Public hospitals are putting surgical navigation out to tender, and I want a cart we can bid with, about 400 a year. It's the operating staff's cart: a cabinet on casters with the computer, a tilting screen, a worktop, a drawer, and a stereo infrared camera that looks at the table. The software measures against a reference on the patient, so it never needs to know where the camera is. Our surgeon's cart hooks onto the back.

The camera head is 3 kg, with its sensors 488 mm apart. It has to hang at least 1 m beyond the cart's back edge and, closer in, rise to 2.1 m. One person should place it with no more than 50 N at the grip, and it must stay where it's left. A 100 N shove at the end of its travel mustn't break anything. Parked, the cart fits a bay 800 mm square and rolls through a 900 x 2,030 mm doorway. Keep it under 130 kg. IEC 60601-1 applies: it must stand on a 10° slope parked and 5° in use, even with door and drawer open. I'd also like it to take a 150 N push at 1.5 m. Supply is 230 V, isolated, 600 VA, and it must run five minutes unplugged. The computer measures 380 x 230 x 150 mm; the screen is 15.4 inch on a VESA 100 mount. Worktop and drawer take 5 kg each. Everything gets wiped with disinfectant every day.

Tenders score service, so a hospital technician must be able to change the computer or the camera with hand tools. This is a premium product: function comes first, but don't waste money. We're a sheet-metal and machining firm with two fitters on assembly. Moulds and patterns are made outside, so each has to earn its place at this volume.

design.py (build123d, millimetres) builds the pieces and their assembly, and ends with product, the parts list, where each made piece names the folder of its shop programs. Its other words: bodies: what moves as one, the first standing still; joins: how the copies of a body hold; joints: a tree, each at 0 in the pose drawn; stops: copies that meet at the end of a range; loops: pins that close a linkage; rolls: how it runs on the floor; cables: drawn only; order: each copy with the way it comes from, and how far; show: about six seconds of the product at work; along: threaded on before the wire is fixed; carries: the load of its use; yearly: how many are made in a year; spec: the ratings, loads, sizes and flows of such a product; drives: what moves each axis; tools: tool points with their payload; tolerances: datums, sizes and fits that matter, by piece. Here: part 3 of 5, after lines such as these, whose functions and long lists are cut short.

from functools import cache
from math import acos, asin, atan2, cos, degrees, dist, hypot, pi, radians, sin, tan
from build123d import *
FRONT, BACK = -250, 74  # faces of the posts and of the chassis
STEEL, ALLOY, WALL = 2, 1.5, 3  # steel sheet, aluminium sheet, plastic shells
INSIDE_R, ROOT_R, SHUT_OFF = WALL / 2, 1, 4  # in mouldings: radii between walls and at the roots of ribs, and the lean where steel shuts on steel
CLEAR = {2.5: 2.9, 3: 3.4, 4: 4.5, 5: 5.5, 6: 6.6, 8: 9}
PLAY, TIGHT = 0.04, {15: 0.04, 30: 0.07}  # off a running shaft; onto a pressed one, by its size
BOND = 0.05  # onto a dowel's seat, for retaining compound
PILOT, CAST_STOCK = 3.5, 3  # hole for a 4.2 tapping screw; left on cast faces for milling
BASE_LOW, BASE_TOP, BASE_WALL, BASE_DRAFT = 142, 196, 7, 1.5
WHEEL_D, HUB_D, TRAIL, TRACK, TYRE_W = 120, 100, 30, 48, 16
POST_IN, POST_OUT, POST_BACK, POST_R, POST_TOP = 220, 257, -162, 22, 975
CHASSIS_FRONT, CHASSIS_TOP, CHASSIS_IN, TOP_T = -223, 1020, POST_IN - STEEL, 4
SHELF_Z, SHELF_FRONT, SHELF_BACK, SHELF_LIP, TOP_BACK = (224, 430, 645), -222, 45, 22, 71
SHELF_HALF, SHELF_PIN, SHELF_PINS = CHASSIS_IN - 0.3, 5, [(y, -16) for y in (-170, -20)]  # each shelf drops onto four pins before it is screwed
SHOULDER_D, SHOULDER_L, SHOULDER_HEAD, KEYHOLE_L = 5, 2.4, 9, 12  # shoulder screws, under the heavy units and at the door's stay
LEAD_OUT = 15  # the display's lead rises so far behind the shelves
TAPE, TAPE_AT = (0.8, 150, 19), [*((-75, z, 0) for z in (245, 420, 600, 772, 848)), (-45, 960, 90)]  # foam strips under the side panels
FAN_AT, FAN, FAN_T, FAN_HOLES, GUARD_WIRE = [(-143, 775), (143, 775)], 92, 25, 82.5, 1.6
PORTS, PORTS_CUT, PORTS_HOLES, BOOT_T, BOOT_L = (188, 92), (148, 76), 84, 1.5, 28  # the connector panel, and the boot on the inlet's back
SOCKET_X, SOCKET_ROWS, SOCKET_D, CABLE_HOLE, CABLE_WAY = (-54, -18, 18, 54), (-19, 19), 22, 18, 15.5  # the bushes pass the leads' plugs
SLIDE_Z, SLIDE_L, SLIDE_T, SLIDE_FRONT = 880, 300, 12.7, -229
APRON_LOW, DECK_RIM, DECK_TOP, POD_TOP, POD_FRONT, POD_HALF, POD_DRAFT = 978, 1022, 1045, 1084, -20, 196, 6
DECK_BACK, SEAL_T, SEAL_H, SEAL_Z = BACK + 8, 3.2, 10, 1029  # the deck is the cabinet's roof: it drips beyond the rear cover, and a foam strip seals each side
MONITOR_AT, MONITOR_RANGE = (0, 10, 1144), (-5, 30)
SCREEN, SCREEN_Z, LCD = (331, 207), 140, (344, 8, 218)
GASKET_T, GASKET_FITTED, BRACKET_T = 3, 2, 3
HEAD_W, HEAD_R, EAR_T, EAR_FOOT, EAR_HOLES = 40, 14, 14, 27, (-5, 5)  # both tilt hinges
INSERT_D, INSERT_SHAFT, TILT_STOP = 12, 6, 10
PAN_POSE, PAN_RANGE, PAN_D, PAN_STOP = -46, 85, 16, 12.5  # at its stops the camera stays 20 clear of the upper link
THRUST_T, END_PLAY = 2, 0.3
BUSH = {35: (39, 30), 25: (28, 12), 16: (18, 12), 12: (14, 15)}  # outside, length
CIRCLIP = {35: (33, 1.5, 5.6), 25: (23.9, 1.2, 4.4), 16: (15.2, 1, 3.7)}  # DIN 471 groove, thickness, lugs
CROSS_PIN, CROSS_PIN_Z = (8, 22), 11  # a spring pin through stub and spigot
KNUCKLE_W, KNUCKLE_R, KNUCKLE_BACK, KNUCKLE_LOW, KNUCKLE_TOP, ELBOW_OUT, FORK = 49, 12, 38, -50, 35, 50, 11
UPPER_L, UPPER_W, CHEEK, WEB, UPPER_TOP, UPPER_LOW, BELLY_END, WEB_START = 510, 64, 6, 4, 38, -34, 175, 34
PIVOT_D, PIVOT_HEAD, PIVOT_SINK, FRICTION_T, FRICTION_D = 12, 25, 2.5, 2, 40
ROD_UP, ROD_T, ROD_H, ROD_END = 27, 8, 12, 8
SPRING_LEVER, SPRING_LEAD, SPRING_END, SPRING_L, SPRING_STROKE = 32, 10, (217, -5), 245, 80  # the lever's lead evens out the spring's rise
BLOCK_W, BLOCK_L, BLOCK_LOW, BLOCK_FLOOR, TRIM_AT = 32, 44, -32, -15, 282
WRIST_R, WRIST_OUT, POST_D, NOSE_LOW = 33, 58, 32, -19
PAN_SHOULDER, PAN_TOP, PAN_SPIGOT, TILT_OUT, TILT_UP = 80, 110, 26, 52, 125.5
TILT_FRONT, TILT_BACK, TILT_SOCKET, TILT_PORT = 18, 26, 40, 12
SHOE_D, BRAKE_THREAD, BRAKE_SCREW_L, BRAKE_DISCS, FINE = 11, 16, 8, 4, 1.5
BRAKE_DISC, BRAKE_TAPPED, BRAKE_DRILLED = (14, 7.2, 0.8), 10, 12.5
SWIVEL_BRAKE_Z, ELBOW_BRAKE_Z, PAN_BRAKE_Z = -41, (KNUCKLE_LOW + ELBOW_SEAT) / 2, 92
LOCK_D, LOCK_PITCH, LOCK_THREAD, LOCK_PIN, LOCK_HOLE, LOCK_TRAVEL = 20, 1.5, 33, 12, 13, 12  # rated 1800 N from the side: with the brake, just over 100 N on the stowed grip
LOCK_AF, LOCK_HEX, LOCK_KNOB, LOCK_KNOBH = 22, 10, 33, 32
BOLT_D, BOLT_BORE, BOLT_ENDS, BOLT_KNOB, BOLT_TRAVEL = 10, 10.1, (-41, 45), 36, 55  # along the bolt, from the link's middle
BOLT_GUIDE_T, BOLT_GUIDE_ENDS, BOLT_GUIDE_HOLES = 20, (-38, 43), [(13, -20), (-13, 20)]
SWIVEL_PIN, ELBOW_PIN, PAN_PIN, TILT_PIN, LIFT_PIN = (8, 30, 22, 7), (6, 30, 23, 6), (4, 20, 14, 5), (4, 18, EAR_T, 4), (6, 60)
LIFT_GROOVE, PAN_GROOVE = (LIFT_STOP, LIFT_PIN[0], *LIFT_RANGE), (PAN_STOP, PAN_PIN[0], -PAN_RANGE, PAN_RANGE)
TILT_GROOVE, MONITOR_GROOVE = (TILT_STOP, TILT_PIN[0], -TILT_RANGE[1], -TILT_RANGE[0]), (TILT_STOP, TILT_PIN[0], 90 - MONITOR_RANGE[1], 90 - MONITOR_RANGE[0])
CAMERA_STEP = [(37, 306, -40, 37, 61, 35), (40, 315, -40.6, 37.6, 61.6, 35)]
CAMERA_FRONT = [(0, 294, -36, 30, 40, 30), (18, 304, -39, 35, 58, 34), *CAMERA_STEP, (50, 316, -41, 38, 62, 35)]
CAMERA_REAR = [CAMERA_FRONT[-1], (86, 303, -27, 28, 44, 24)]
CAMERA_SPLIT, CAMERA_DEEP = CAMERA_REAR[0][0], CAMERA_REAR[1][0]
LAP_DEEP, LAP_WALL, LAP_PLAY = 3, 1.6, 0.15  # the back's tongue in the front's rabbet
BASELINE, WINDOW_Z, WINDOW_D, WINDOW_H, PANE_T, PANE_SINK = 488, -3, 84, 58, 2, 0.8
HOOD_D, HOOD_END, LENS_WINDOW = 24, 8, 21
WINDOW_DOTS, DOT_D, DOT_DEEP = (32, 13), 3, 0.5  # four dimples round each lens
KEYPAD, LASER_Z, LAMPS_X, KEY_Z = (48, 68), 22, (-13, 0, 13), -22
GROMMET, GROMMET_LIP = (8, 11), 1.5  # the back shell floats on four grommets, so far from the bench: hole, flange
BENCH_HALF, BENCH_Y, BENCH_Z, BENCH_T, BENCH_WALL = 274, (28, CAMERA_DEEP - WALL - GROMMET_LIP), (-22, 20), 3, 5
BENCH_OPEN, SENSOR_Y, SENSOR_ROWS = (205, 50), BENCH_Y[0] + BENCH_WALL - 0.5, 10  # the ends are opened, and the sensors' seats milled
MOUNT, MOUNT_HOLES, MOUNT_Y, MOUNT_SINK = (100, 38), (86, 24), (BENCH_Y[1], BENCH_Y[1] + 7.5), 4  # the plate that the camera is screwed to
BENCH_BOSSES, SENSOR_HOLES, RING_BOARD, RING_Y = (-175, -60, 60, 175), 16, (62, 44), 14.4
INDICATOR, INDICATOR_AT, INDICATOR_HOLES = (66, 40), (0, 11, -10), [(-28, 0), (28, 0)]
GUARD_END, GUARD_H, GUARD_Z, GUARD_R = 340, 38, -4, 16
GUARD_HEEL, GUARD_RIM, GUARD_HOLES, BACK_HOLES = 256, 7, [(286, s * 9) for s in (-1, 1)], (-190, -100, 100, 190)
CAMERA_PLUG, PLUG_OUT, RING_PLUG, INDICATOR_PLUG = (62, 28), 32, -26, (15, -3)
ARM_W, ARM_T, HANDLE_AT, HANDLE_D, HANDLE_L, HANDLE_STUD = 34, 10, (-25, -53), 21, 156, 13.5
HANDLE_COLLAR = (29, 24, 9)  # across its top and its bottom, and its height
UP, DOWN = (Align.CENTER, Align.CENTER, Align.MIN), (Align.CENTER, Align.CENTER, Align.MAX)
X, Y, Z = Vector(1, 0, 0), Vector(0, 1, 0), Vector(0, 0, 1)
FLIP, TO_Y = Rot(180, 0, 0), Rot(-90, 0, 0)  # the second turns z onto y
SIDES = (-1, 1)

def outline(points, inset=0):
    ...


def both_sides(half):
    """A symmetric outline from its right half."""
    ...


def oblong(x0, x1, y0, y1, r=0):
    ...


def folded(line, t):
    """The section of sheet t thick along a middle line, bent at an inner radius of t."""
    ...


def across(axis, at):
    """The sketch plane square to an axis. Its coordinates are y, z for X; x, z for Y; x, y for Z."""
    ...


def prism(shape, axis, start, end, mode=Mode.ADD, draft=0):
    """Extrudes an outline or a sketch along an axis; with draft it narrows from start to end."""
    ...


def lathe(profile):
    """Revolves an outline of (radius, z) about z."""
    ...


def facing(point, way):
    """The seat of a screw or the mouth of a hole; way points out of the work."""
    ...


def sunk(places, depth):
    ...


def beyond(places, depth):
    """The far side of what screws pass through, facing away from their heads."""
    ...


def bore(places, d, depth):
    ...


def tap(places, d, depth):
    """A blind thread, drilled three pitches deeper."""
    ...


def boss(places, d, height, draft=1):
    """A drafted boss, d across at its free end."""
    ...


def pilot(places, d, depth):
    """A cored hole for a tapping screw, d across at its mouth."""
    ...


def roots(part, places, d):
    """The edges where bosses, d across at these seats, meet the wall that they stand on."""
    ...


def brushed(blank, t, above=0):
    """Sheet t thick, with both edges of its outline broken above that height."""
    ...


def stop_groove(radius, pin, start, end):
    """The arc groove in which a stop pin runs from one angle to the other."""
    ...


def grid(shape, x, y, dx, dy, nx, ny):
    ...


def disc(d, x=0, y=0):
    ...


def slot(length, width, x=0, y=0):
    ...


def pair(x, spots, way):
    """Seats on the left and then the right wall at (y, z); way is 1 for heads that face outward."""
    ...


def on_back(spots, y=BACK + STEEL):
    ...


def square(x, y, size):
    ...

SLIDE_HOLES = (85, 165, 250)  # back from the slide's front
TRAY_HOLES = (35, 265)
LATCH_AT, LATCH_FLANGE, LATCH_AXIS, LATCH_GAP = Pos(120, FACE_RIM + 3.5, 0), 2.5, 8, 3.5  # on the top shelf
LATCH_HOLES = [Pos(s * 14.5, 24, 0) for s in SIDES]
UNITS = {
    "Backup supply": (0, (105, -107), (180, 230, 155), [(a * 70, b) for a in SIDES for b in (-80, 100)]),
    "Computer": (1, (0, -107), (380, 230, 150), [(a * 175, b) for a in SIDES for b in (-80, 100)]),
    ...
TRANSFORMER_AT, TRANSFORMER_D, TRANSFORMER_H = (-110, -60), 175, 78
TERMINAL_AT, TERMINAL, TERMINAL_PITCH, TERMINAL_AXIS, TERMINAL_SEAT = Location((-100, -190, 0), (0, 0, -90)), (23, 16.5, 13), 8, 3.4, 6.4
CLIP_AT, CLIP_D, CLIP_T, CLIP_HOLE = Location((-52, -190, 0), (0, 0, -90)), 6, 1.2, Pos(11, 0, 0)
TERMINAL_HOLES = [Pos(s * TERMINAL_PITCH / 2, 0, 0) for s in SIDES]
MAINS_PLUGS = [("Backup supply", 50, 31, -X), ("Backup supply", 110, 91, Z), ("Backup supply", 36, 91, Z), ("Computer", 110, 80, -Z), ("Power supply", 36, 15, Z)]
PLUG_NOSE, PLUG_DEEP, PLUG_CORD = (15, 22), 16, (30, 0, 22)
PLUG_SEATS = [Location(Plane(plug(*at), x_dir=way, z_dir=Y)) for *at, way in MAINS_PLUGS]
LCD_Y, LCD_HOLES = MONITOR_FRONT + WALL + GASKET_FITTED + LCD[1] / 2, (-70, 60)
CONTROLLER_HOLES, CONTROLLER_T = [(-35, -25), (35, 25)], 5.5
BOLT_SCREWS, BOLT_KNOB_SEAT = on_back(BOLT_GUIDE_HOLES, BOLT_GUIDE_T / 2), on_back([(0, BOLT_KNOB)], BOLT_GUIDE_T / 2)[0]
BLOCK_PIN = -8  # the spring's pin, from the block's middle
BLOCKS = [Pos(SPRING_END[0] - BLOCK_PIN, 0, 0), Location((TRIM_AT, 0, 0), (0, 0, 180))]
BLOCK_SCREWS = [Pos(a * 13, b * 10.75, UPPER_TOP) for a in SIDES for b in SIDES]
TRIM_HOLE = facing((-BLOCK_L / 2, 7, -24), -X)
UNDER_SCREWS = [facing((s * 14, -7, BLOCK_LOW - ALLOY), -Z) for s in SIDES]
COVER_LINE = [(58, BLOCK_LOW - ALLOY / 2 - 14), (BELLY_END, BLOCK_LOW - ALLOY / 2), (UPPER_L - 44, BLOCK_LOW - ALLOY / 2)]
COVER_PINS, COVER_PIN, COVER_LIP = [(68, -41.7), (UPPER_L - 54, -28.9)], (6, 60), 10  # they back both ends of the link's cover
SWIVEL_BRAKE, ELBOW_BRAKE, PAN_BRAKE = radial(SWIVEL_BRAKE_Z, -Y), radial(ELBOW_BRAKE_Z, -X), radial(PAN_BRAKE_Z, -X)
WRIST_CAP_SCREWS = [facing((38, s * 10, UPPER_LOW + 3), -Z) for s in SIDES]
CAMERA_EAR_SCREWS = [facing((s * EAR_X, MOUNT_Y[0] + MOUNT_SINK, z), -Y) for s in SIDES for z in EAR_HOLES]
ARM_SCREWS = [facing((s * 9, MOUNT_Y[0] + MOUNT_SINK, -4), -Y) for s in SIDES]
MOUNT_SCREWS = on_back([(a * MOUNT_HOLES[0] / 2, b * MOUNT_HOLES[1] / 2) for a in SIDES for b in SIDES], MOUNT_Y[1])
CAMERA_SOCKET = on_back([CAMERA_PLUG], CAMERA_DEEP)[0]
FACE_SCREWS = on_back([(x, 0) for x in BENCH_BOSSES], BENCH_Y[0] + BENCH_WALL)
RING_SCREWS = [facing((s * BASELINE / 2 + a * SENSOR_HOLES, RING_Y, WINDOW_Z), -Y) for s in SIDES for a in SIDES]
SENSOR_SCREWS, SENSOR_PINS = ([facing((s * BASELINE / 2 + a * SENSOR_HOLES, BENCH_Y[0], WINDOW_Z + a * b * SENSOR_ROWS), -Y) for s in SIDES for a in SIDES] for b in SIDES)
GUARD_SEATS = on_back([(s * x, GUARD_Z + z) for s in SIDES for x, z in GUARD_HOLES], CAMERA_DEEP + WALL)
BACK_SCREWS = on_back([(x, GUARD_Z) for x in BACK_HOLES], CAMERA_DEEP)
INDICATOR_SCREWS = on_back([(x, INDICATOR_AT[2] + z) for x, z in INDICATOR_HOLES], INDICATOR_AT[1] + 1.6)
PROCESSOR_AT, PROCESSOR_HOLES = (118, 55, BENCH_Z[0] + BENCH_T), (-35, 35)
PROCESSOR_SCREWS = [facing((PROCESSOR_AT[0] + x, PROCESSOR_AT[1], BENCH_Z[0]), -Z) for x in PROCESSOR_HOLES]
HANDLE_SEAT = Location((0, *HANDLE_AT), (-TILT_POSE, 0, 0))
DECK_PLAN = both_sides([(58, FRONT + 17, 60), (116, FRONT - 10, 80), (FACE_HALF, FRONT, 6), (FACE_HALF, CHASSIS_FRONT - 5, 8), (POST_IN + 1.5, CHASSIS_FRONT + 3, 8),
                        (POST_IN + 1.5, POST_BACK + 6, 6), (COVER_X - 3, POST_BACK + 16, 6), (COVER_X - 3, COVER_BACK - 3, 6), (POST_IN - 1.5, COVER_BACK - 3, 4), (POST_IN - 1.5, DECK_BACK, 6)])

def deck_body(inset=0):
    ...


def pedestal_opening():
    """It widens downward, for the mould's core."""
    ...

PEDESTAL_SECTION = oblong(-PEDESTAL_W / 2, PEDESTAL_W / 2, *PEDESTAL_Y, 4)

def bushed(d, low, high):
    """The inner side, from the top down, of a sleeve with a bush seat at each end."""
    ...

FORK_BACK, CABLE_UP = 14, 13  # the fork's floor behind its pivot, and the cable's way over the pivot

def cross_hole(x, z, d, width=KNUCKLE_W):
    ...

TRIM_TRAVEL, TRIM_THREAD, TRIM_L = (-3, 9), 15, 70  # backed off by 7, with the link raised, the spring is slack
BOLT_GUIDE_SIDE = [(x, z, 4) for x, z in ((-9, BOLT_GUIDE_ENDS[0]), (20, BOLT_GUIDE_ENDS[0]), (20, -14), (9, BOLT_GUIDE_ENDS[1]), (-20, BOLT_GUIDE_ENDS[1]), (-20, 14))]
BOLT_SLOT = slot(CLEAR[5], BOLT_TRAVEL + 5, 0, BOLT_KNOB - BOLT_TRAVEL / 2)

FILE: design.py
BOLT_PROFILE = [(0, BOLT_ENDS[0]), (BOLT_D / 2 - 1.5, BOLT_ENDS[0]), (BOLT_D / 2, BOLT_ENDS[0] + 3), (BOLT_D / 2, BOLT_ENDS[1] - 1), (BOLT_D / 2 - 1, BOLT_ENDS[1]), (0, BOLT_ENDS[1])]
BOLT_TAP = BOLT_KNOB_SEAT * Pos(0, 0, (BOLT_D - BOLT_GUIDE_T) / 2)


def make_bolt_guide():
    """The ends of its slot stop the bolt's thumb screw, which clamps the bolt at either."""
    with BuildPart() as guide:
        prism(BOLT_GUIDE_SIDE, Y, -BOLT_GUIDE_T / 2, BOLT_GUIDE_T / 2)
        bore([Pos(0, 0, BOLT_GUIDE_ENDS[1])], BOLT_BORE, BOLT_GUIDE_ENDS[1] - BOLT_GUIDE_ENDS[0])
        prism(BOLT_SLOT, Y, 0, BOLT_GUIDE_T / 2, Mode.SUBTRACT)
        bore(BOLT_SCREWS, CLEAR[5], BOLT_GUIDE_T)
    return guide.part


def make_stow_bolt():
    with BuildPart() as bolt:
        lathe(BOLT_PROFILE)
        bore([BOLT_TAP], 5, BOLT_D)
    return bolt.part


def link_cover_blank():
    mid, half = BLOCK_LOW - ALLOY / 2, UPPER_W / 2 - CHEEK - 0.5
    side = half - ALLOY / 2
    with BuildPart() as cover:
        prism(folded(COVER_LINE, ALLOY), Y, -half, half)
        prism(oblong(BELLY_END + 18, COVER_PINS[1][0] - 4, -half, half), Z, mid - ALLOY, mid + ALLOY, Mode.SUBTRACT)
        prism(oblong(BELLY_END + 18, COVER_PINS[1][0] - 4, 4 - half, half - 4), Z, mid - ALLOY / 2, mid + ALLOY / 2)
        prism(folded([(-side, mid + COVER_LIP), (-side, mid), (side, mid), (side, mid + COVER_LIP)], ALLOY), X, BELLY_END + 20, COVER_PINS[1][0] - 6)
        bore([BLOCKS[1] * p for p in UNDER_SCREWS], CLEAR[4], ALLOY)
    return cover.part


def make_link_cover():
    return brushed(link_cover_blank(), ALLOY, 2 * KNUCKLE_LOW)


BLOCK_SIDE = oblong(-BLOCK_L / 2, BLOCK_L / 2, BLOCK_LOW, UPPER_TOP - WEB)


def make_spring_block():
    """One carries the gas spring's pin; the other, turned round, carries the screw that loads the spring."""
    with BuildPart() as block:
        prism(BLOCK_SIDE, Y, -BLOCK_W / 2, BLOCK_W / 2)
        prism(oblong(-BLOCK_L, BLOCK_L, BLOCK_FLOOR, UPPER_TOP), Y, -FORK / 2, FORK / 2, Mode.SUBTRACT)
        cross_hole(BLOCK_PIN, SPRING_END[1], 8 + BOND, BLOCK_W)
        tap(sunk(BLOCK_SCREWS, WEB), 5, 10)
        tap(sunk(UNDER_SCREWS, ALLOY), 4, 8)
        bore([TRIM_HOLE], 6, BLOCK_L)
        bore([TRIM_HOLE], CLEAR[6], BLOCK_L - TRIM_THREAD)
    return block.part


def make_levelling_rod():
    with BuildPart() as rod:
        prism(oblong(-ROD_END, UPPER_L + ROD_END, -ROD_H / 2, ROD_H / 2), Y, -ROD_T / 2, ROD_T / 2)
        for x in (0, UPPER_L):
            cross_hole(x, 0, 8, ROD_T)
    return rod.part


PIVOT_GRIP = UPPER_W - 2 * PIVOT_SINK  # between the floors of the cheeks' recesses
PIVOT_DISC, DISC_FITTED, NUT_T = (25, 12.2, 0.9), 1.3, 6  # two discs in series, each 1.6 high when free
NUT_SEAT = PIVOT_GRIP + 2 * DISC_FITTED


def pivot_profile():
    r, head, end = (PIVOT_D - PLAY) / 2, PIVOT_HEAD / 2, NUT_SEAT + NUT_T
    return [(0, -PIVOT_SINK), (head - 0.3, -PIVOT_SINK), (head, 0.3 - PIVOT_SINK), (head, 0), (r, 0), (r, PIVOT_GRIP), (r - 0.5, PIVOT_GRIP + 0.5), (4.2, PIVOT_GRIP + 0.5),
            (4.2, PIVOT_GRIP + 2.5), (5, PIVOT_GRIP + 2.5), (5, end - 0.7), (4.3, end), (0, end)]


def make_pivot_pin():
    with BuildPart() as pin:  # M10 x 1 for the nut
        lathe(pivot_profile())
    return pin.part


NUT_PROFILE = [(5, 0), (PIVOT_HEAD / 2, 0), (PIVOT_HEAD / 2, NUT_T - 1), (PIVOT_HEAD / 2 - 1, NUT_T), (5, NUT_T)]
SPANNER_HOLES, NUT_LOCK = [Pos(s * 8.5, 0, NUT_T) for s in SIDES], facing((0, -5, NUT_T / 2), -Y)


def make_pivot_nut():
    with BuildPart() as nut:
        lathe(NUT_PROFILE)
        bore(SPANNER_HOLES, 3, NUT_T)
        bore(sunk([NUT_LOCK], 5 - PIVOT_HEAD / 2), 3, 9)
    return nut.part


def make_friction_washer():
    with BuildPart() as washer:
        prism(disc(FRICTION_D), Z, 0, FRICTION_T)
        bore([Pos(0, 0, FRICTION_T)], PIVOT_D + 0.4, FRICTION_T)
    return washer.part


# ---------------------------------------------------------------- wrist and camera mount
NOSE_END = WRIST_OUT + POST_D / 2
WRIST_SIDE = [(-WRIST_R, -WRIST_R, WRIST_R), (14, -WRIST_R, 10), (24, NOSE_LOW, 8.5), (NOSE_END, NOSE_LOW), (NOSE_END, 0), (WRIST_R, 0, 8.5), (WRIST_R, WRIST_R, 24), (-WRIST_R, WRIST_R, WRIST_R)]
PAN_DRAG, PAN_GUIDE = (PAN_BRAKE * Pos(0, 0, r) for r in (TILT_BACK, PAN_SPIGOT / 2))


def make_wrist_knuckle():
    half, nose = KNUCKLE_W / 2, POST_D / 2
    with BuildPart() as knuckle:
        prism(WRIST_SIDE, Y, -half, half)
        prism([(-50, -30), (WRIST_R, -30), (WRIST_R, -nose), (NOSE_END, -nose, nose), (NOSE_END, nose, nose), (WRIST_R, nose), (WRIST_R, 30), (-50, 30)], Z, -40, 40, Mode.INTERSECT)
        prism([(-50, -50), (40, -50), (40, NOSE_LOW), (FORK_BACK, NOSE_LOW), (FORK_BACK, 50), (-50, 50)], Y, -FORK / 2, FORK / 2, Mode.SUBTRACT)
        cross_hole(0, 0, BUSH[PIVOT_D][0])
        cross_hole(0, ROD_UP, 6 + BOND)
        bore([Pos(WRIST_OUT, 0, 0)], PAN_D - 1, -NOSE_LOW)
        bore([Pos(WRIST_OUT + PAN_STOP, 0, 0)], PAN_PIN[0] + BOND, PAN_PIN[2])
        tap(sunk(WRIST_CAP_SCREWS, NOSE_LOW - UPPER_LOW - 3), 3, 7)
    return knuckle.part


def make_wrist_cap():
    nose = POST_D / 2
    with BuildPart() as cap:
        prism([(30, -nose), (NOSE_END, -nose, nose), (NOSE_END, nose, nose), (30, nose)], Z, UPPER_LOW, NOSE_LOW)
        prism([(20, -5.5), (44, -5.5), (50, -13), (NOSE_END - 3, -13, 13), (NOSE_END - 3, 13, 13), (50, 13), (44, 5.5), (20, 5.5)], Z, UPPER_LOW + 2, NOSE_LOW, Mode.SUBTRACT)
        bore(WRIST_CAP_SCREWS, CLEAR[3], 15)
        bore(sunk(WRIST_CAP_SCREWS, -3), 6.2, 3)
    return cap.part


DOG_D, DOG_L, DOG_Z = 3.5, 2.5, PAN_BRAKE_Z  # two set screws key the tilt head to the post
DOG_SEATS, DOG_TAPS = ([facing((0, s * across_ / 2, DOG_Z), Y * s) for s in SIDES] for across_ in (PAN_SPIGOT - PLAY, HEAD_W))


def pan_post_profile():
    r, spigot = POST_D / 2, (PAN_SPIGOT - PLAY) / 2
    return [(r - 0.3, THRUST_T), (r, THRUST_T + 0.3), (r, PAN_SHOULDER), (spigot, PAN_SHOULDER), (spigot, PAN_TOP - 0.5), (spigot - 0.5, PAN_TOP), *bushed(PAN_D, THRUST_T, PAN_TOP)]


def make_pan_post():
    with BuildPart() as post:
        lathe(pan_post_profile())
        prism(stop_groove(*PAN_GROOVE), Z, THRUST_T, THRUST_T + PAN_PIN[3], Mode.SUBTRACT)
        bore(DOG_SEATS, DOG_D + 0.1, 6)
        bore([PAN_GUIDE], SHOE_D, 9)
    return post.part

TILT_SIDE = [(-TILT_BACK, PAN_SHOULDER), (TILT_FRONT, PAN_SHOULDER), (TILT_FRONT, TILT_UP - HEAD_R, 8.5), (TILT_OUT + HEAD_R, TILT_UP - HEAD_R, HEAD_R),
             (TILT_OUT + HEAD_R, TILT_UP + HEAD_R, HEAD_R), (-TILT_BACK, TILT_UP + HEAD_R, 6)]


def make_tilt_head():
    with BuildPart() as head:
        prism(TILT_SIDE, Y, -HEAD_W / 2, HEAD_W / 2)
        bore([facing((0, 0, PAN_SHOULDER), -Z)], PAN_SPIGOT, TILT_SOCKET)
        bore([Pos(0, 0, TILT_UP + HEAD_R)], TILT_PORT, 22)
        bore(DOG_TAPS, 5, 9)
        bore([PAN_DRAG], BRAKE_THREAD, BRAKE_TAPPED)
        bore([PAN_DRAG], BRAKE_THREAD - FINE, TILT_BACK)
        cross_hole(TILT_OUT, TILT_UP, INSERT_SHAFT, HEAD_W)
        for s in SIDES:
            prism(Pos(TILT_OUT, TILT_UP) * stop_groove(*TILT_GROOVE), Y, s * (HEAD_W / 2 - TILT_PIN[3]), s * HEAD_W / 2, Mode.SUBTRACT)
    return head.part


def mount_plan(grow=0):
    return oblong(-MOUNT[0] / 2 - grow, MOUNT[0] / 2 + grow, -MOUNT[1] / 2 - grow, MOUNT[1] / 2 + grow, 4 + grow)


def make_camera_plate():
    """It stays on the boom, with the hinge and the handle, when the camera is changed."""
    with BuildPart() as plate:
        prism(mount_plan(), Y, *MOUNT_Y)
        bore(MOUNT_SCREWS + CAMERA_EAR_SCREWS + ARM_SCREWS, CLEAR[4], MOUNT_Y[1] - MOUNT_Y[0])
        bore(sunk(CAMERA_EAR_SCREWS + ARM_SCREWS, -MOUNT_SINK), 8, MOUNT_SINK)
    return plate.part


def arm_side():
    seat, y = [tuple((HANDLE_SEAT * Pos(0, s * 15, 0)).position)[1:] for s in SIDES], MOUNT_Y[1]
    return [*seat, (52, -54, 20), (y + ARM_T, -36, 10), (y + ARM_T, 8), (y, 8), (y, -31, 8.5), (52, -44, 12), (0, -38.5), (-33, -38.5, 3)]


ARM_TAPS = sunk(ARM_SCREWS, MOUNT_Y[1] - MOUNT_Y[0] - MOUNT_SINK)


def make_handle_arm():
    with BuildPart() as arm:
        prism(arm_side(), X, -ARM_W / 2, ARM_W / 2)
        bore([HANDLE_SEAT * FLIP], 10, 22)
        bore(ARM_TAPS, 4, ARM_T)
    return arm.part


HANDLE_PROFILE = [(0, -HANDLE_L), (HANDLE_D / 2 - 1, -HANDLE_L), (HANDLE_D / 2, 1 - HANDLE_L), (HANDLE_D / 2, 0), (3.9, 0), (3.9, 3), (5, 3), (5, HANDLE_STUD - 1), (4, HANDLE_STUD), (0, HANDLE_STUD)]


def make_handle():
    with BuildPart() as handle:  # M10 into the arm
        lathe(HANDLE_PROFILE)
    return handle.part


def collar_profile():
    top, bottom, high = HANDLE_COLLAR
    hole = (HANDLE_D + 4 * BOND) / 2
    return [(hole, -high), (bottom / 2, -high), (top / 2, -2), (top / 2, 0), (hole, 0)]


def make_handle_collar():
    with BuildPart() as collar:
        lathe(collar_profile())
    return collar.part


# ---------------------------------------------------------------- camera
def camera_section(row, inset):
    _, half, low, end, crown, r = row
    return outline(both_sides([(half - inset, low + inset, r - inset), (half - inset, end - inset, r - inset), (0, crown - inset, 2400)]))


def camera_body(rows, inset=0):
    """A shell's body from its face to the joint line; with inset, the room inside it."""
    face, *rest = rows
    if inset:
        f = inset / abs(rest[0][0] - face[0])
        face = tuple(a + (b - a) * f for a, b in zip(face, rest[0]))
    with BuildPart() as body:
        for row in (face, *rest):
            with BuildSketch(across(Y, row[0] + (inset if row in CAMERA_STEP else 0))):
                add(camera_section(row, inset * 1.1))
        loft(ruled=True)
        fillet(min(body.faces(), key=lambda f: abs(f.center().Y - face[0])).edges(), INSIDE_R if inset else 3.5)
        if CAMERA_STEP[0] in rows:
            for y in (rest[0][0], CAMERA_STEP[1][0] + inset) if inset else (CAMERA_STEP[0][0],):
                fillet([edge for edge in body.edges() if all(abs(end.Y - y) < 0.01 for end in edge.vertices())], INSIDE_R)
    return body.part


def window_shape(grow=0):
    with BuildSketch() as shape:
        Circle(WINDOW_D / 2 + grow)
        Rectangle(2 * WINDOW_D, WINDOW_H + 2 * grow, mode=Mode.INTERSECT)
        fillet(shape.vertices(), 6)
    return shape.sketch


def keypad_shape(grow=0):
    return oblong(-KEYPAD[0] / 2 - grow, KEYPAD[0] / 2 + grow, -KEYPAD[1] / 2 - grow, KEYPAD[1] / 2 + grow, 12 + grow)


def make_camera_front():
    with BuildPart() as shell:
        add(camera_body(CAMERA_FRONT))
        add(camera_body(CAMERA_FRONT, WALL), mode=Mode.SUBTRACT)
        prism(camera_section(CAMERA_FRONT[-1], LAP_WALL), Y, CAMERA_SPLIT - LAP_DEEP, CAMERA_SPLIT, Mode.SUBTRACT)
        for s in SIDES:
            prism(Pos(s * BASELINE / 2, WINDOW_Z) * window_shape(0.3), Y, 0, PANE_SINK, Mode.SUBTRACT)
            prism(Pos(s * BASELINE / 2, WINDOW_Z) * window_shape(-5), Y, 0, WALL, Mode.SUBTRACT)
        prism(keypad_shape(0.3), Y, 0, PANE_SINK, Mode.SUBTRACT)
        boss(sunk(FACE_SCREWS, BENCH_WALL), 8, BENCH_Y[0] - 2)
        pilot(sunk(FACE_SCREWS, BENCH_WALL), PILOT, BENCH_Y[0] - WALL)
        boss(sunk(INDICATOR_SCREWS, 1.6), 6, INDICATOR_AT[1] - 2)
        pilot(sunk(INDICATOR_SCREWS, 1.6), 2.4, INDICATOR_AT[1] - 2)
        boss(on_back([(0, LASER_Z)], 12), 12, 10)
        fillet(roots(shell.part, FACE_SCREWS, 8) + roots(shell.part, INDICATOR_SCREWS, 6) + roots(shell.part, on_back([(0, LASER_Z)]), 12), ROOT_R)
        bore(on_back([(0, LASER_Z)], 12), 8.1, 12 - WALL)
        bore(on_back([(0, LASER_Z), (0, KEY_Z), *((x, 0) for x in LAMPS_X)], WALL), 5, WALL)
    return shell.part


def make_camera_back():
    with BuildPart() as shell:
        add(camera_body(CAMERA_REAR[::-1]))
        add(camera_body(CAMERA_REAR[::-1], WALL), mode=Mode.SUBTRACT)
        prism(mount_plan(1), Y, CAMERA_DEEP - WALL, CAMERA_DEEP, Mode.SUBTRACT, 1)
        tongue = camera_section(CAMERA_REAR[0], LAP_WALL + LAP_PLAY) - camera_section(CAMERA_REAR[0], WALL * 1.1)
        prism(tongue, Y, CAMERA_SPLIT - LAP_DEEP + 2 * LAP_PLAY, CAMERA_SPLIT)
        boss(beyond(GUARD_SEATS, 14), 8, 9)
        bore(sunk(GUARD_SEATS, WALL), PILOT, 11)
        bore(BACK_SCREWS, GROMMET[0], WALL)
        bore([CAMERA_SOCKET], 10.3, WALL)
    return shell.part


DOTS = [facing((a * WINDOW_DOTS[0] / 2, PANE_SINK - PANE_T, b * WINDOW_DOTS[1] / 2), -Y) for a in SIDES for b in SIDES]


def make_camera_window():
    with BuildPart() as pane:
        prism(window_shape(), Y, PANE_SINK - PANE_T, PANE_SINK)
        bore(on_back([(0, 0)], PANE_SINK), HOOD_D + 0.2, PANE_T)
        bore(DOTS, DOT_D, DOT_DEEP)
    return pane.part


def hood_profile():
    r, seat, front, end = HOOD_D / 2, LENS_WINDOW / 2 + 0.1, -PANE_T - 0.5, HOOD_END - PANE_SINK
    return [(seat, front), (r, front), (r, 0), (r + 1, 0), (r + 1, end), (8.5, end), (9.5, 0), (seat, 0)]


def make_lens_hood():
    """It parts the lamps' window from the lens's own, so that no flash is reflected into the lens. Its shoulder lies at z = 0."""
    with BuildPart() as hood:
        lathe(hood_profile())
    return hood.part


def make_lens_window():
    with BuildPart() as pane:
        prism(disc(LENS_WINDOW), Z, -PANE_T, 0)
    return pane.part


def make_camera_panel():
    with BuildPart() as pane:
        prism(keypad_shape(), Y, PANE_SINK - PANE_T, PANE_SINK)
        bore(on_back([(0, LASER_Z)], PANE_SINK), 8, PANE_T)
        bore(on_back([(0, KEY_Z), *((x, 0) for x in LAMPS_X)], PANE_SINK), 4, PANE_T)
    return pane.part


def guard_plan(x0, x1, half, heel, nose):
    return [(x0, -half, heel), (x1, -half, nose), (x1, half, nose), (x0, half, heel)]


GUARD_PLAN = guard_plan(GUARD_HEEL, GUARD_END, GUARD_H / 2, 9, GUARD_R)


def guard_body(inset=0):
    """The bumper, which follows the slant of the camera's end; with inset, the pocket in its back."""
    (y0, rim, *_), (y1, end, *_) = CAMERA_REAR
    sections = ((y0 + 4 + inset, rim - 0.5, GUARD_END - 2, 1), (y1 + (WALL if inset else 0), end + 1, GUARD_END, 0))
    with BuildPart() as body:
        for y, x0, x1, lean in sections:
            plan = guard_plan(x0 + inset, x1 - inset, GUARD_H / 2 - lean - inset, 6 - inset, GUARD_R - inset)
            with BuildSketch(across(Y, y)):
                add(outline(plan))
        loft(ruled=True)
        if inset:
            fillet(body.faces().sort_by(Axis.Y)[0].edges(), INSIDE_R)
            prism(plan, Y, y, y + GUARD_RIM, draft=-1)
    return body.part


def guard_room():
    """Inside the flange's rim."""
    with BuildPart() as room:
        prism(outline(GUARD_PLAN, WALL), Y, CAMERA_DEEP + WALL, CAMERA_DEEP + WALL + GUARD_RIM, draft=-1)
        fillet(room.faces().sort_by(Axis.Y)[0].edges(), INSIDE_R)
    return room.part


def make_end_guard():
    """A rim stiffens its flange. It is screwed to the back shell, whose grommets cushion a knock."""
    floor = CAMERA_DEEP + WALL
    with BuildPart() as guard:
        add(guard_body())
        prism(GUARD_PLAN, Y, CAMERA_DEEP, floor + GUARD_RIM, draft=1)
        add(guard_room(), mode=Mode.SUBTRACT)
        add(guard_body(WALL), mode=Mode.SUBTRACT)
        bore(on_back(GUARD_HOLES, floor), CLEAR[4], WALL)
    return guard.part


BENCH_SECTION = [(BENCH_Y[0], BENCH_Z[1]), (BENCH_Y[0], BENCH_Z[0], 1), (BENCH_Y[1], BENCH_Z[0], 1), (BENCH_Y[1], BENCH_Z[1]), (BENCH_Y[1] - BENCH_WALL, BENCH_Z[1]),
                 (BENCH_Y[1] - BENCH_WALL, BENCH_Z[0] + BENCH_T, 1), (BENCH_Y[0] + BENCH_WALL, BENCH_Z[0] + BENCH_T, 1), (BENCH_Y[0] + BENCH_WALL, BENCH_Z[1])]
SENSOR_SEATS = [oblong(*sorted((s * BENCH_OPEN[0], s * (BENCH_HALF + 10))), BENCH_Z[0] + BENCH_T + 0.5, BENCH_Z[1] + 10, 8.5) for s in SIDES]


def in_front(places):
    return [facing((p.position.X, BENCH_Y[0], p.position.Z), -Y) for p in places]


def behind(places):
    return on_back([(p.position.X, p.position.Z) for p in places], BENCH_Y[1])


BENCH_LEADS = in_front([Pos(s * (BASELINE / 2 + RING_PLUG), 0, WINDOW_Z) for s in SIDES] + [Pos(*INDICATOR_AT) * Pos(INDICATOR_PLUG[0], 0, INDICATOR_PLUG[1])])
LENSES = in_front([Pos(s * BASELINE / 2, 0, WINDOW_Z) for s in SIDES])
BENCH_HOLES = [(CLEAR[3], PROCESSOR_SCREWS), (CLEAR[5], in_front(FACE_SCREWS)), (6, BENCH_LEADS), (9, behind(FACE_SCREWS))]  # the last for the driver
BENCH_TAPS = [(4, behind(BACK_SCREWS + MOUNT_SCREWS)), (3, in_front(RING_SCREWS))]
SEAT_HOLES = [(21, LENSES), (CLEAR[3], SENSOR_SCREWS), (2.97, SENSOR_PINS)]


def make_optical_bench():
    """Each sensor lies on a milled seat, on two dowels and under two screws of its own."""
    with BuildPart() as bench:
        prism(BENCH_SECTION, X, -BENCH_HALF, BENCH_HALF)
        for s, seat in zip(SIDES, SENSOR_SEATS):
            prism(oblong(BENCH_OPEN[1], BENCH_Y[1], *BENCH_Z), X, s * BENCH_OPEN[0], s * BENCH_HALF, Mode.SUBTRACT)
            prism(seat, Y, SENSOR_Y, BENCH_OPEN[1], Mode.SUBTRACT)
        for d, places in BENCH_HOLES + BENCH_TAPS + SEAT_HOLES:
            bore(places, d, BENCH_WALL)
    return bench.part


def board(size, holes, window=0):
    with BuildPart() as card:
        prism(oblong(-size[0] / 2, size[0] / 2, -size[1] / 2, size[1] / 2), Z, 0, 1.6)
        bore([Pos(x, y, 1.6) for x, y in holes], 3.2, 1.6)
        if window:
            bore([Pos(0, 0, 1.6)], window, 1.6)
    return card.part


RING_HOLE = 21


def make_illuminator_board():
    return board(RING_BOARD, [(s * SENSOR_HOLES, 0) for s in SIDES], RING_HOLE)


def make_indicator_board():
    return board(INDICATOR, INDICATOR_HOLES)


# ---------------------------------------------------------------- bought: fasteners and bearings
@cache
def make_screw(standard, d, length):
    """Shank toward -z from the face that bears."""
    head, high = {"ISO4762": ({3: 5.5, 4: 7, 5: 8.5, 6: 10, 8: 13}.get(d), d), "ISO7380": ({2.5: 4.7, 3: 5.7, 4: 7.6, 5: 9.5, 6: 10.5}.get(d), 0.55 * d), "TAPPING": (1.9 * d, 0.83 * d)}[standard]
    tip = (0.1 * d, 0.8 * d) if standard == "TAPPING" else (d / 2 - 0.12 * min(d, 5), 0.12 * min(d, 5))
    crown = [(head / 2, 0.9 * high), (0.45 * head, high)] if standard == "ISO4762" else [(head / 2, 0.2 * high), (0.42 * head, 0.55 * high), (0.26 * head, high)]
    with BuildPart() as screw:
        lathe([(0, -length), (tip[0], -length), (d / 2, tip[1] - length), (d / 2, 0), (head / 2, 0), *crown, (0, high)])
        prism(hexagon(0.62 * d), Z, 0.45 * high, high, Mode.SUBTRACT)
    return screw.part


def hexagon(flats):
    return [(flats / 2 / cos(radians(30)) * cos(radians(a)), flats / 2 / cos(radians(30)) * sin(radians(a))) for a in range(0, 360, 60)]


@cache
def make_dowel(d, length):
    with BuildPart() as pin:
        Cylinder(d / 2, length, align=UP)
        chamfer(pin.edges().filter_by(GeomType.CIRCLE), 0.1 * d)
    return pin.part


@cache
def make_drag_screw(d, length):
    """Set screw with a nylon tip, which presses at z = 0."""
    with BuildPart() as screw:
        lathe([(0, 0), (d / 4, 0), (d / 4, 1.5), (d / 2 - 0.6, 1.5), (d / 2, 2.1), (d / 2, length), (0, length)])
        prism(hexagon(d / 2), Z, length - 3, length, Mode.SUBTRACT)
    return screw.part


def make_brake_screw():
    """Its face presses at z = 0."""
    r = BRAKE_THREAD / 2
    with BuildPart() as screw:
        lathe([(0, 0), (r - 1, 0), (r, 1), (r, BRAKE_SCREW_L), (0, BRAKE_SCREW_L)])
        prism(hexagon(8), Z, BRAKE_SCREW_L - 5, BRAKE_SCREW_L, Mode.SUBTRACT)
    return screw.part


def make_shoulder_screw(shoulder):
    """Its shoulder seats at z = 0."""
    with BuildPart() as screw:
        lathe([(0, -5), (1.5, -5), (2, -4.5), (2, 0), (SHOULDER_D / 2, 0), (SHOULDER_D / 2, shoulder), (SHOULDER_HEAD / 2, shoulder), (SHOULDER_HEAD / 2, shoulder + 2.5), (0, shoulder + 2.5)])
        prism(hexagon(2.5), Z, shoulder + 0.5, shoulder + 2.5, Mode.SUBTRACT)
    return screw.part


def make_thumb_screw():
    with BuildPart() as screw:  # without its knurl
        lathe([(0, -12), (1.9, -12), (2.5, -11.4), (2.5, 0), (5, 0), (5, 7.5, 1), (10, 7.5, 0.5), (10, 11.5, 0.5), (0, 11.5)])
    return screw.part


def make_spring_pin():
    """As driven in, with its outer end on z = 0."""
    d, length = CROSS_PIN
    r = d / 2 + 0.02
    with BuildPart() as pin:
        lathe([(r - 1.5, 0), (r - 0.4, 0), (r, -1), (r, 1 - length), (r - 0.4, -length), (r - 1.5, -length)])
        prism(oblong(0, d, -0.25, 0.25), Z, -length, 0, Mode.SUBTRACT)
    return pin.part


def make_grommet():
    """Round a wall from z = 0 down."""
    hole, r, flange, lip = SHOULDER_D / 2, GROMMET[0] / 2 + 0.1, GROMMET[1] / 2, GROMMET_LIP
    with BuildPart() as grommet:
        lathe([(hole, lip), (flange, lip), (flange, 0), (r, 0), (r, -WALL), (flange, -WALL), (flange, -WALL - lip), (hole, -WALL - lip)])
    return grommet.part


def make_cord_clip():
    """The cord runs along y."""
    r = CLIP_D / 2 + CLIP_T
    with BuildPart() as clip:  # its two legs are drawn as one
        prism(disc(2 * r, 0, r) + outline(oblong(0, 16, 0, 2 * CLIP_T)), Y, -5, 5)
        bore(on_back([(0, r)], 5), CLIP_D, 10)
        bore(sunk([CLIP_HOLE], -2 * CLIP_T), CLEAR[4], 2 * CLIP_T)
    return clip.part


def make_spacer():
    """It stands on z = 0, with its stud below."""
    with BuildPart() as spacer:
        prism(hexagon(5.5), Z, 0, 12)
        prism(disc(3), Z, -4, 0)
        bore([Pos(0, 0, 12)], 3, 7)
    return spacer.part


def make_stud():
    with BuildPart() as stud:  # without the flush head that is pressed into the sheet
        lathe([(0, 0), (2.5, 0), (2.5, 15.4), (1.9, 16), (0, 16)])
    return stud.part


def make_shelf_pin():
    r, shank = SHELF_PIN / 2, SHELF_PIN / 2 + 0.04
    with BuildPart() as pin:  # its flush head and clinching shank are drawn as a press fit
        lathe([(0, 0), (shank, 0), (shank, STEEL - 0.2), (r, STEEL), (r, 7), (r - 0.6, 8), (0, 8)])
    return pin.part


def make_cable_clamp():
    """Its foot is stuck on at y = 0, and the lead runs along z."""
    with BuildPart() as clamp:
        prism([(-10, 0), (10, 0), (10, 2), (4.5, 2), (4.5, LEAD_OUT + 4.5, 4.5), (-4.5, LEAD_OUT + 4.5, 4.5), (-4.5, 2), (-10, 2)], Z, -6, 6)
        bore([Pos(0, LEAD_OUT, 6)], 5.5, 12)
    return clamp.part


def make_lock_body():
    with BuildPart() as body:
        Cylinder(LOCK_D / 2, LOCK_THREAD, align=(Align.CENTER, Align.CENTER, Align.MAX))
        chamfer(body.edges().group_by(Axis.Z)[0], 0.6 * LOCK_PITCH)
        with BuildSketch():
            RegularPolygon(LOCK_AF / 2, 6, major_radius=False)
        extrude(amount=LOCK_HEX)
        Cylinder(LOCK_PIN / 2 + 0.03, 4 * LOCK_THREAD, mode=Mode.SUBTRACT)
    return body.part


def make_lock_plunger():
    low, r = LOCK_HEX + 0.3, LOCK_KNOB / 2  # the knob's underside
    with BuildPart() as plunger:
        with Locations((0, 0, -LOCK_THREAD - LOCK_TRAVEL)):
            Cylinder(LOCK_PIN / 2, LOCK_THREAD + LOCK_TRAVEL + low + 1, align=(Align.CENTER, Align.CENTER, Align.MIN))
        chamfer(plunger.edges().group_by(Axis.Z)[0], 0.08 * LOCK_PIN)
        with BuildSketch(Plane.XZ):
            with BuildLine():
                neck = Spline((0.62 * r, low), (0.94 * r, low + 0.55 * LOCK_KNOBH), tangents=((-0.1, 1), (1, 0.9)))
                rim = ThreePointArc(neck @ 1, (r, low + 0.65 * LOCK_KNOBH), (0.93 * r, low + 0.76 * LOCK_KNOBH))
                crown = Spline(rim @ 1, (0, low + LOCK_KNOBH), tangents=((-0.6, 0.5), (-1, 0)))
                Polyline(crown @ 1, (0, low), neck @ 0)
            make_face()
        revolve(axis=Axis.Z)
    return plunger.part


def make_dome(d, head, high, length, hollow=0):
    """A plug, lens or cap with a domed head that lies on z = 0; its shank points to -z."""
    inside = [(hollow / 2, 0), (hollow / 2, high / 2), (0, high / 2)] if hollow else [(d / 2, 0), (d / 2, -length), (0, -length)]
    with BuildPart() as dome:
        lathe([(0, high), (0.42 * head, high, high), (head / 2, 0), *inside])
    return dome.part


def make_dog_screw():
    """ISO 4028 M5 x 8, with the root of its dog at z = 0."""
    with BuildPart() as screw:
        lathe([(0, -DOG_L), (DOG_D / 2, -DOG_L), (DOG_D / 2, 0), (2.5, 0), (2.5, 8 - DOG_L), (0, 8 - DOG_L)])
        prism(hexagon(2.5), Z, 5 - DOG_L, 8 - DOG_L, Mode.SUBTRACT)
    return screw.part


def make_set_screw(d, length):
    with BuildPart() as screw:
        lathe([(0, -length), (d / 2 - 0.6, -length), (d / 2, 0.6 - length), (d / 2, 0), (0, 0)])
        prism(hexagon(d / 2), Z, -4, 0, Mode.SUBTRACT)
    return screw.part


@cache
def make_nut(d, flats, high):
    with BuildPart() as nut:
        prism(hexagon(flats), Z, 0, high)
        bore([Pos(0, 0, high)], d, high)
    return nut.part


def make_lock_nut():
    with BuildPart() as nut:
        add(make_nut(8, 13, 6.8))
        lathe([(4, 6.8), (6.1, 6.8), (6.1, 8.3), (5.2, 9.2), (4, 9.2)])
    return nut.part


def make_o_ring(bore_, cord):
    with BuildPart() as ring:
        Torus((bore_ + cord) / 2, cord / 2)
    return ring.part


@cache
def make_sleeve(hole, outside, length):
    with BuildPart() as sleeve:
        lathe([(hole / 2, 0), (outside / 2, 0), (outside / 2, length), (hole / 2, length)])
    return sleeve.part


@cache
def make_collar(hole, outside, length, flange, high):
    """A clinch nut or cable bush: its shank goes into the sheet, toward -z."""
    with BuildPart() as collar:  # without the knurl or the barbs that grip the sheet
        lathe([(hole / 2, -length), (outside / 2, -length), (outside / 2, 0), (flange / 2, 0), (flange / 2, high), (hole / 2, high)])
    return collar.part


def make_bush(d):
    return make_sleeve(d, *BUSH[d])


def make_rod_bush():
    with BuildPart() as bush:
        lathe([(3.03, -3), (3.7, -3), (4, -2.5), (4, 0), (6, 0), (6, 1), (3.03, 1)])
    return bush.part


def make_circlip(d):
    groove, t, lug = CIRCLIP[d]
    with BuildPart() as clip:
        with BuildSketch():
            with Locations((0, 0.13 * lug)):
                Circle(groove / 2 + 0.55 * lug)
            with Locations((0, -groove / 2)):
                Rectangle(0.5 * d, 2 * lug)
            Circle(groove / 2 + lug, mode=Mode.INTERSECT)
            Circle(groove / 2, mode=Mode.SUBTRACT)
            Rectangle(0.17 * d, d, align=(Align.CENTER, Align.MAX), mode=Mode.SUBTRACT)
        extrude(amount=t)
    return clip.part


@cache
def make_disc_spring(size, fitted):
    """DIN 2093, as fitted, with its outer edge on z = 0."""
    outside, hole, t = size
    with BuildPart() as spring:
        lathe([(outside / 2, 0), (outside / 2, t), (hole / 2, fitted), (hole / 2, fitted - t)])
    return spring.part


def make_insert_housing():
    free, clip = INSERT_SHAFT / 2 + 0.02, INSERT_SHAFT / 2 - 0.015
    with BuildPart() as housing:  # a band of spring clips grips the shaft
        lathe([(free, 0), (INSERT_D / 2, 0), (INSERT_D / 2, EAR_T), (free, EAR_T), (free, 8), (clip, 8), (clip, 6.3), (free, 6.3)])
    return housing.part


def make_insert_shaft():
    return make_dowel(INSERT_SHAFT, 2 * EAR_T)


def spring_eye(way):
    prism(disc(16), Y, -5, 5)
    prism(oblong(0, 20 * way, -5, 5), Y, -5, 5)
    cross_hole(0, 0, 8.1, 10)


def make_spring_tube():
    with BuildPart() as tube:
        spring_eye(1)
        prism(disc(18), X, 20, 142)
        bore([facing((142, 0, 0), X)], 8.2, 116)
    return tube.part


def make_spring_rod():
    with BuildPart() as rod:
        spring_eye(-1)
        prism(disc(8), X, 28 + SPRING_STROKE - SPRING_L, -20)
    return rod.part


# ---------------------------------------------------------------- bought: casters and fittings
AXLE = (-TRAIL, WHEEL_D / 2)


def make_caster_stem():
    with BuildPart() as stem:  # M12 into the base
        lathe([(0, 104), (8, 104), (8, BASE_LOW - 5), (18, BASE_LOW - 5), (18, BASE_LOW), (6, BASE_LOW), (6, BASE_LOW + 19), (5, BASE_LOW + 20), (0, BASE_LOW + 20)])
        prism(oblong(-20, 20, -16, 16), Z, 0, BASE_TOP, Mode.INTERSECT)  # flats for the spanner
    return stem.part


def make_caster_fork():
    half = (TRACK - TYRE_W) / 2 - 1
    with BuildPart() as fork:
        prism(disc(38), Z, 92, BASE_LOW - 5)
        for s in SIDES:
            prism(disc(WHEEL_D + 3, *AXLE), X, s * half, s * 30, Mode.SUBTRACT)
        prism([(-TRAIL - 42, 24, 38), (6, 24, 38), (12, 122), (-24, 122, 20), (-TRAIL - 42, 90, 30)], X, -half, half)
        prism([(-TRAIL - 62, 40, 3), (-TRAIL - 38, 46), (-TRAIL - 38, 62), (-TRAIL - 62, 50, 3)], X, -half, half)  # the brake pedal is one with the fork
        bore([Pos(0, 0, BASE_LOW - 5)], 16.1, 34)
        bore([facing((half, *AXLE), X)], 12.1, 2 * half)
    return fork.part


def make_caster_hubs():
    inner, outer, r = (TRACK - TYRE_W) / 2 - 0.7, (TRACK + TYRE_W) / 2, HUB_D / 2
    with BuildPart() as hubs:
        lathe([(0, -outer - 2), (r - 8, -outer - 2, 20), (r, -outer), (r, -inner), (6, -inner), (6, inner), (r, inner), (r, outer), (r - 8, outer + 2, 20), (0, outer + 2)])
    return hubs.part


def make_caster_tyre():
    with BuildPart() as tyre:
        lathe([(HUB_D / 2, -TYRE_W / 2), (WHEEL_D / 2, -TYRE_W / 2, 7), (WHEEL_D / 2, TYRE_W / 2, 7), (HUB_D / 2, TYRE_W / 2)])
    return tyre.part


def slide_rail(height, web, lip, holes=()):
    """A rail along y, with x toward the drawer."""
    way = 1 if lip > web else -1
    with BuildPart() as rail:  # without its balls
        prism(oblong(web, lip, -height / 2, height / 2, 1), Y, 0, SLIDE_L)
        prism(oblong(web + 3 * way, lip, 3.4 - height / 2, height / 2 - 3.4), Y, 0, SLIDE_L, Mode.SUBTRACT)
        for y in holes:
            bore([facing((web, y, 0), X * -way)], 4, 3)
    return rail.part


def make_cabinet_rail():
    return slide_rail(35, 0, 11, SLIDE_HOLES)


def make_middle_rail():
    return slide_rail(28, 4.4, 11.5)


def make_drawer_rail():
    return slide_rail(21, SLIDE_T, 7.6, TRAY_HOLES)


def make_push_latch():
    with BuildPart() as latch:  # shut, and one with its plunger
        prism([(-8, 0), (8, 0), (8, 16, 8), (-8, 16, 8)], Y, 0, 66)
        prism(oblong(-20, 20, 12, 36, 4), Z, 0, LATCH_FLANGE)
        prism(disc(8.5, 0, LATCH_AXIS), Y, 1 - LATCH_GAP, 0)
        for x, y, _ in (p.position for p in LATCH_HOLES):
            prism(slot(4, 7, x, y), Z, 0, LATCH_FLANGE, Mode.SUBTRACT)
    return latch.part


def make_strike():
    with BuildPart() as strike:
        prism(disc(15, 0, LATCH_AXIS), Y, -LATCH_GAP, 1 - LATCH_GAP)
    return strike.part


def make_display_gasket():
    with BuildPart() as gasket:
        prism(oblong(-LCD[0] / 2, LCD[0] / 2, 0.5 - LCD[2] / 2, LCD[2] / 2 - 0.5), Y, 0, GASKET_T)
        prism(oblong(4 - LCD[0] / 2, LCD[0] / 2 - 4, 4.5 - LCD[2] / 2, LCD[2] / 2 - 4.5), Y, 0, GASKET_T, Mode.SUBTRACT)
    return gasket.part


def make_deck_seal():
    """The right one, about its mid height; turned over it is the left one."""
    with BuildPart() as strip:
        prism(outline(DECK_PLAN, 1 - SEAL_T) - outline(DECK_PLAN, 1), Z, -SEAL_H / 2, SEAL_H / 2)
        prism(oblong(0, POST_OUT, CHASSIS_FRONT + 5, BACK - 1), Z, -SEAL_H, SEAL_H, Mode.INTERSECT)
    return strip.part


def make_pedestal_seal():
    """It fills the gap between the pedestal and the deck's wall."""
    with BuildPart() as bead:
        add(pedestal_opening())
        prism(Pos(0, MONITOR_AT[1]) * outline(PEDESTAL_SECTION), Z, DECK_TOP, POD_TOP + 1, Mode.SUBTRACT)
        add(deck_body(), mode=Mode.INTERSECT)
        add(deck_body(WALL), mode=Mode.SUBTRACT)
    return bead.part


def make_panel_tape():
    with BuildPart() as strip:
        Box(*TAPE)
    return strip.part


# ---------------------------------------------------------------- bought: electrical units
def make_unit(name):
    """A cased unit with tapped feet, vents and IEC 60320 mains sockets; the other sockets on its back are left off"""
    shelf, middle, (w, d, h), holes = UNITS[name]
    with BuildPart() as unit:
        prism(oblong(-w / 2, w / 2, -d / 2, d / 2, 3), Z, 0, h)
        prism(grid(oblong(-1.5, 1.5, -h / 5, h / 5), 0, 0.35 * h, 8, 0, int(w / 11), 1), Y, -d / 2, 2 - d / 2, Mode.SUBTRACT)
        prism(oblong(-w / 2 + 12, min(w / 2 - 12, 158 - w / 2), 0.68 * h, 0.88 * h, 1), Y, -d / 2, 1.5 - d / 2, Mode.SUBTRACT)  # disc drive, display or label
        bore([facing((x, y, 0), -Z) for x, y in holes], 4, 8)
        for seat in (seat for (owner, *_), seat in zip(MAINS_PLUGS, PLUG_SEATS) if owner == name):
            with Locations(Pos(*middle, SHELF_Z[shelf]).inverse() * seat):
                Box(*PLUG_NOSE, PLUG_DEEP + 1, align=DOWN, mode=Mode.SUBTRACT)
    return unit.part


def make_mains_plug():
    """Pushed home at z = 0; its cord leaves along x."""
    x, _, z = PLUG_CORD
    with BuildPart() as plug_:  # C13 and C14 are drawn alike
        Box(*(size + 0.06 for size in PLUG_NOSE), PLUG_DEEP, align=DOWN)
        prism([(-9, 0), (9, 0), (9, z - 8, 2), (x, z - 5), (x, z + 5), (-9, z + 11, 8)], Y, -12, 12)
    return plug_.part


def make_transformer():
    r = TRANSFORMER_D / 2
    with BuildPart() as core:  # its centre is potted
        lathe([(4.5, TRANSFORMER_H), (r, TRANSFORMER_H, 18), (r, 0, 18), (4.5, 0)])
    return core.part


def make_terminal_strip():
    """Its poles lie along x, and the wires enter along y."""
    length, width, high = TERMINAL
    poles = [k * TERMINAL_PITCH for k in (-1, 0, 1)]
    with BuildPart() as strip:  # one with its brass tubes and clamp screws
        prism(oblong(1 - length / 2, length / 2 - 1, -2.5, 2.5), Z, 0, 2.5)
        for x in poles:
            prism(oblong(x - 3.5, x + 3.5, -width / 2, width / 2), Z, 0, TERMINAL_SEAT)
        towers = [Pos(x, s * 4.2, high) for x in poles for s in SIDES]
        with Locations(*towers):
            Cylinder(3.05, high, align=DOWN)
        bore(towers, 4.5, 2)
        bore([facing((x, s * width / 2, TERMINAL_AXIS), Y * s) for x in poles for s in SIDES], 2.8, 6)
        bore(sunk(TERMINAL_HOLES, -high), 2.7, high)
    return strip.part


BOOT_LEADS = [(-10, 6), (12, 2.5)]  # height over the inlet's middle, and diameter


def make_inlet_boot():
    """About the inlet's middle, from the rear cover's inner face. It is stretched by 6% over the inlet's body."""
    with BuildPart() as boot:
        prism(oblong(-15, 15, -25, 25, 3.5), Y, -BOOT_L, -1)
        prism(outline(oblong(-15, 15, -25, 25, 3.5), BOOT_T + 0.8), Y, BOOT_T - BOOT_L, 0, Mode.SUBTRACT)
        for z, d in BOOT_LEADS:
            bore([facing((0, -BOOT_L, z), -Y)], d, BOOT_T)
    return boot.part

def make_fan():
    with BuildPart() as fan:
        prism(oblong(-FAN / 2, FAN / 2, -FAN / 2, FAN / 2, 4), Z, -FAN_T, 0)
        bore([Pos()], FAN - 3.8, FAN_T)
        prism(disc(37), Z, -22, 0)
        for a in range(0, 360, 90):
            prism(Rot(0, 0, a + 45) * outline(oblong(15, FAN / 2, -2, 2)), Z, -3, 0)
        with Locations(*[Rot(0, 0, a * 360 / 7) * Location((29, 0, -13), (35, 0, 0)) for a in range(7)]):
            Box(26, 22, 1.2)
        bore([Pos(x, y, 0) for x, y in square(0, 0, FAN_HOLES)], 4, FAN_T)
    return fan.part


def make_fan_guard():
    corners = square(0, 0, FAN_HOLES)
    with BuildPart() as guard:  # its round wire is drawn flat
        for a in (45, -45):
            prism(Rot(0, 0, a) * outline(slot(dist(corners[0], corners[3]), GUARD_WIRE)), Z, 0, GUARD_WIRE)
        for d in range(20, FAN, 16):
            prism(disc(d + GUARD_WIRE) - disc(d - GUARD_WIRE), Z, 0, GUARD_WIRE)
        for corner in corners:
            prism(disc(8.4, *corner), Z, 0, GUARD_WIRE)
        bore([Pos(x, y, GUARD_WIRE) for x, y in corners], 5.2, GUARD_WIRE)
    return guard.part


def make_mains_inlet():
    with BuildPart() as inlet:
        prism(oblong(-25, 25, -25.75, 25.75, 8), Z, 0, 3)
        prism(oblong(-13.5, 13.5, -23.5, 23.5, 2), Z, -22, 0)
        prism([(-12, -21), (12, -21), (12, -10), (7, -5), (-7, -5), (-12, -10)], Z, -14, 3, Mode.SUBTRACT)
        prism(oblong(-9, 9, 8, 21, 1), Z, 3, 6)  # switch
        bore([Pos(s * 20, 0, 3) for s in SIDES], CLEAR[3], 3)
    return inlet.part


def make_socket(mouth):
    with BuildPart() as socket:
        lathe([(0, -18), (SOCKET_D / 2, -18), (SOCKET_D / 2, 0), (14, 0), (14, 3), (0, 3)])
        prism(mouth, Z, -9, 3, Mode.SUBTRACT)
    return socket.part


def make_round_socket(d, body, flange, high, tail):
    """M8 or M12, IEC 61076-2, with its flange on z = 0."""
    with BuildPart() as socket:
        lathe([(0, -tail - 3), (d / 3, -tail - 3), (d / 3, -tail), (body / 2, -tail), (body / 2, 0), (flange / 2, 0), (flange / 2, high), (d / 2, high), (d / 2, -4), (0, -4)])
    return socket.part


def make_round_plug(d, grip, high, out):
    """Moulded on its lead, and screwed home in its socket."""
    with BuildPart() as plug_:
        lathe([(0, -3.5), (d / 2, -3.5), (d / 2, high), (grip / 2, high), (grip / 2, out - 8), (0.35 * grip, out), (0, out)])
    return plug_.part


def make_fitting(d, head, high, length):
    """A button, lamp or pin that is nutted to a panel."""
    with BuildPart() as fitting:
        lathe([(0, -length), (d / 2, -length), (d / 2, 0), (head / 2, 0), (head / 2, 1.5), (0.32 * head, 1.5), (0.32 * head, high), (0, high)])
    return fitting.part


def make_keyboard():
    with BuildPart() as keyboard:
        prism(oblong(-150, 150, -62, 62, 6), Z, 0, 12)
        prism(grid(oblong(-8, 8, -8, 8), 0, 0, 19, 19, 15, 5), Z, 12, 17)
    return keyboard.part


def make_display():
    with BuildPart() as lcd:
        prism(oblong(-LCD[0] / 2, LCD[0] / 2, -LCD[2] / 2 + 0.5, LCD[2] / 2), Y, -LCD[1] / 2, LCD[1] / 2)
        bore(pair(LCD[0] / 2, [(0, z) for z in LCD_HOLES], 1), 3, 6)
    return lcd.part


def make_display_controller():
    with BuildPart() as card:
        prism(oblong(-42, 42, -32, 32, 3), Y, -CONTROLLER_T, 0)
        prism(oblong(-26, 26, -32, 20), Y, -12, 0)
        bore([facing((x, -CONTROLLER_T, z), -Y) for x, z in CONTROLLER_HOLES], CLEAR[2.5], CONTROLLER_T)
    return card.part


def make_sensor():
    with BuildPart() as sensor:
        prism(oblong(-21, 21, -15, 15, 2), Y, 0, 22)
        prism(disc(20), Y, -23, 0)
        bore([facing((0, -23, 0), -Y)], 15, 2)
        bore([facing((s * SENSOR_HOLES, 0, -s * SENSOR_ROWS), -Y) for s in SIDES], 3, 8)
        bore([facing((-SENSOR_HOLES, 0, -SENSOR_ROWS), -Y)], 3.02, 8)  # a hole and a slot for the dowels
        prism(Pos(SENSOR_HOLES, SENSOR_ROWS) * Rot(0, 0, degrees(atan2(SENSOR_ROWS, SENSOR_HOLES))) * outline(slot(4, 3.02)), Y, 0, 8, Mode.SUBTRACT)
    return sensor.part


def make_processor():
    with BuildPart() as case:
        prism(oblong(-45, 45, -20, 20, 2), Z, 0, 16)
        prism(grid(oblong(-1.5, 1.5, -21, 21), 0, 0, 6, 0, 13, 1), Z, 11, 16, Mode.SUBTRACT)
        bore([facing((x, 0, 0), -Z) for x in PROCESSOR_HOLES], 3, 7)
    return case.part


def make_laser():
    return make_dowel(8, 20)
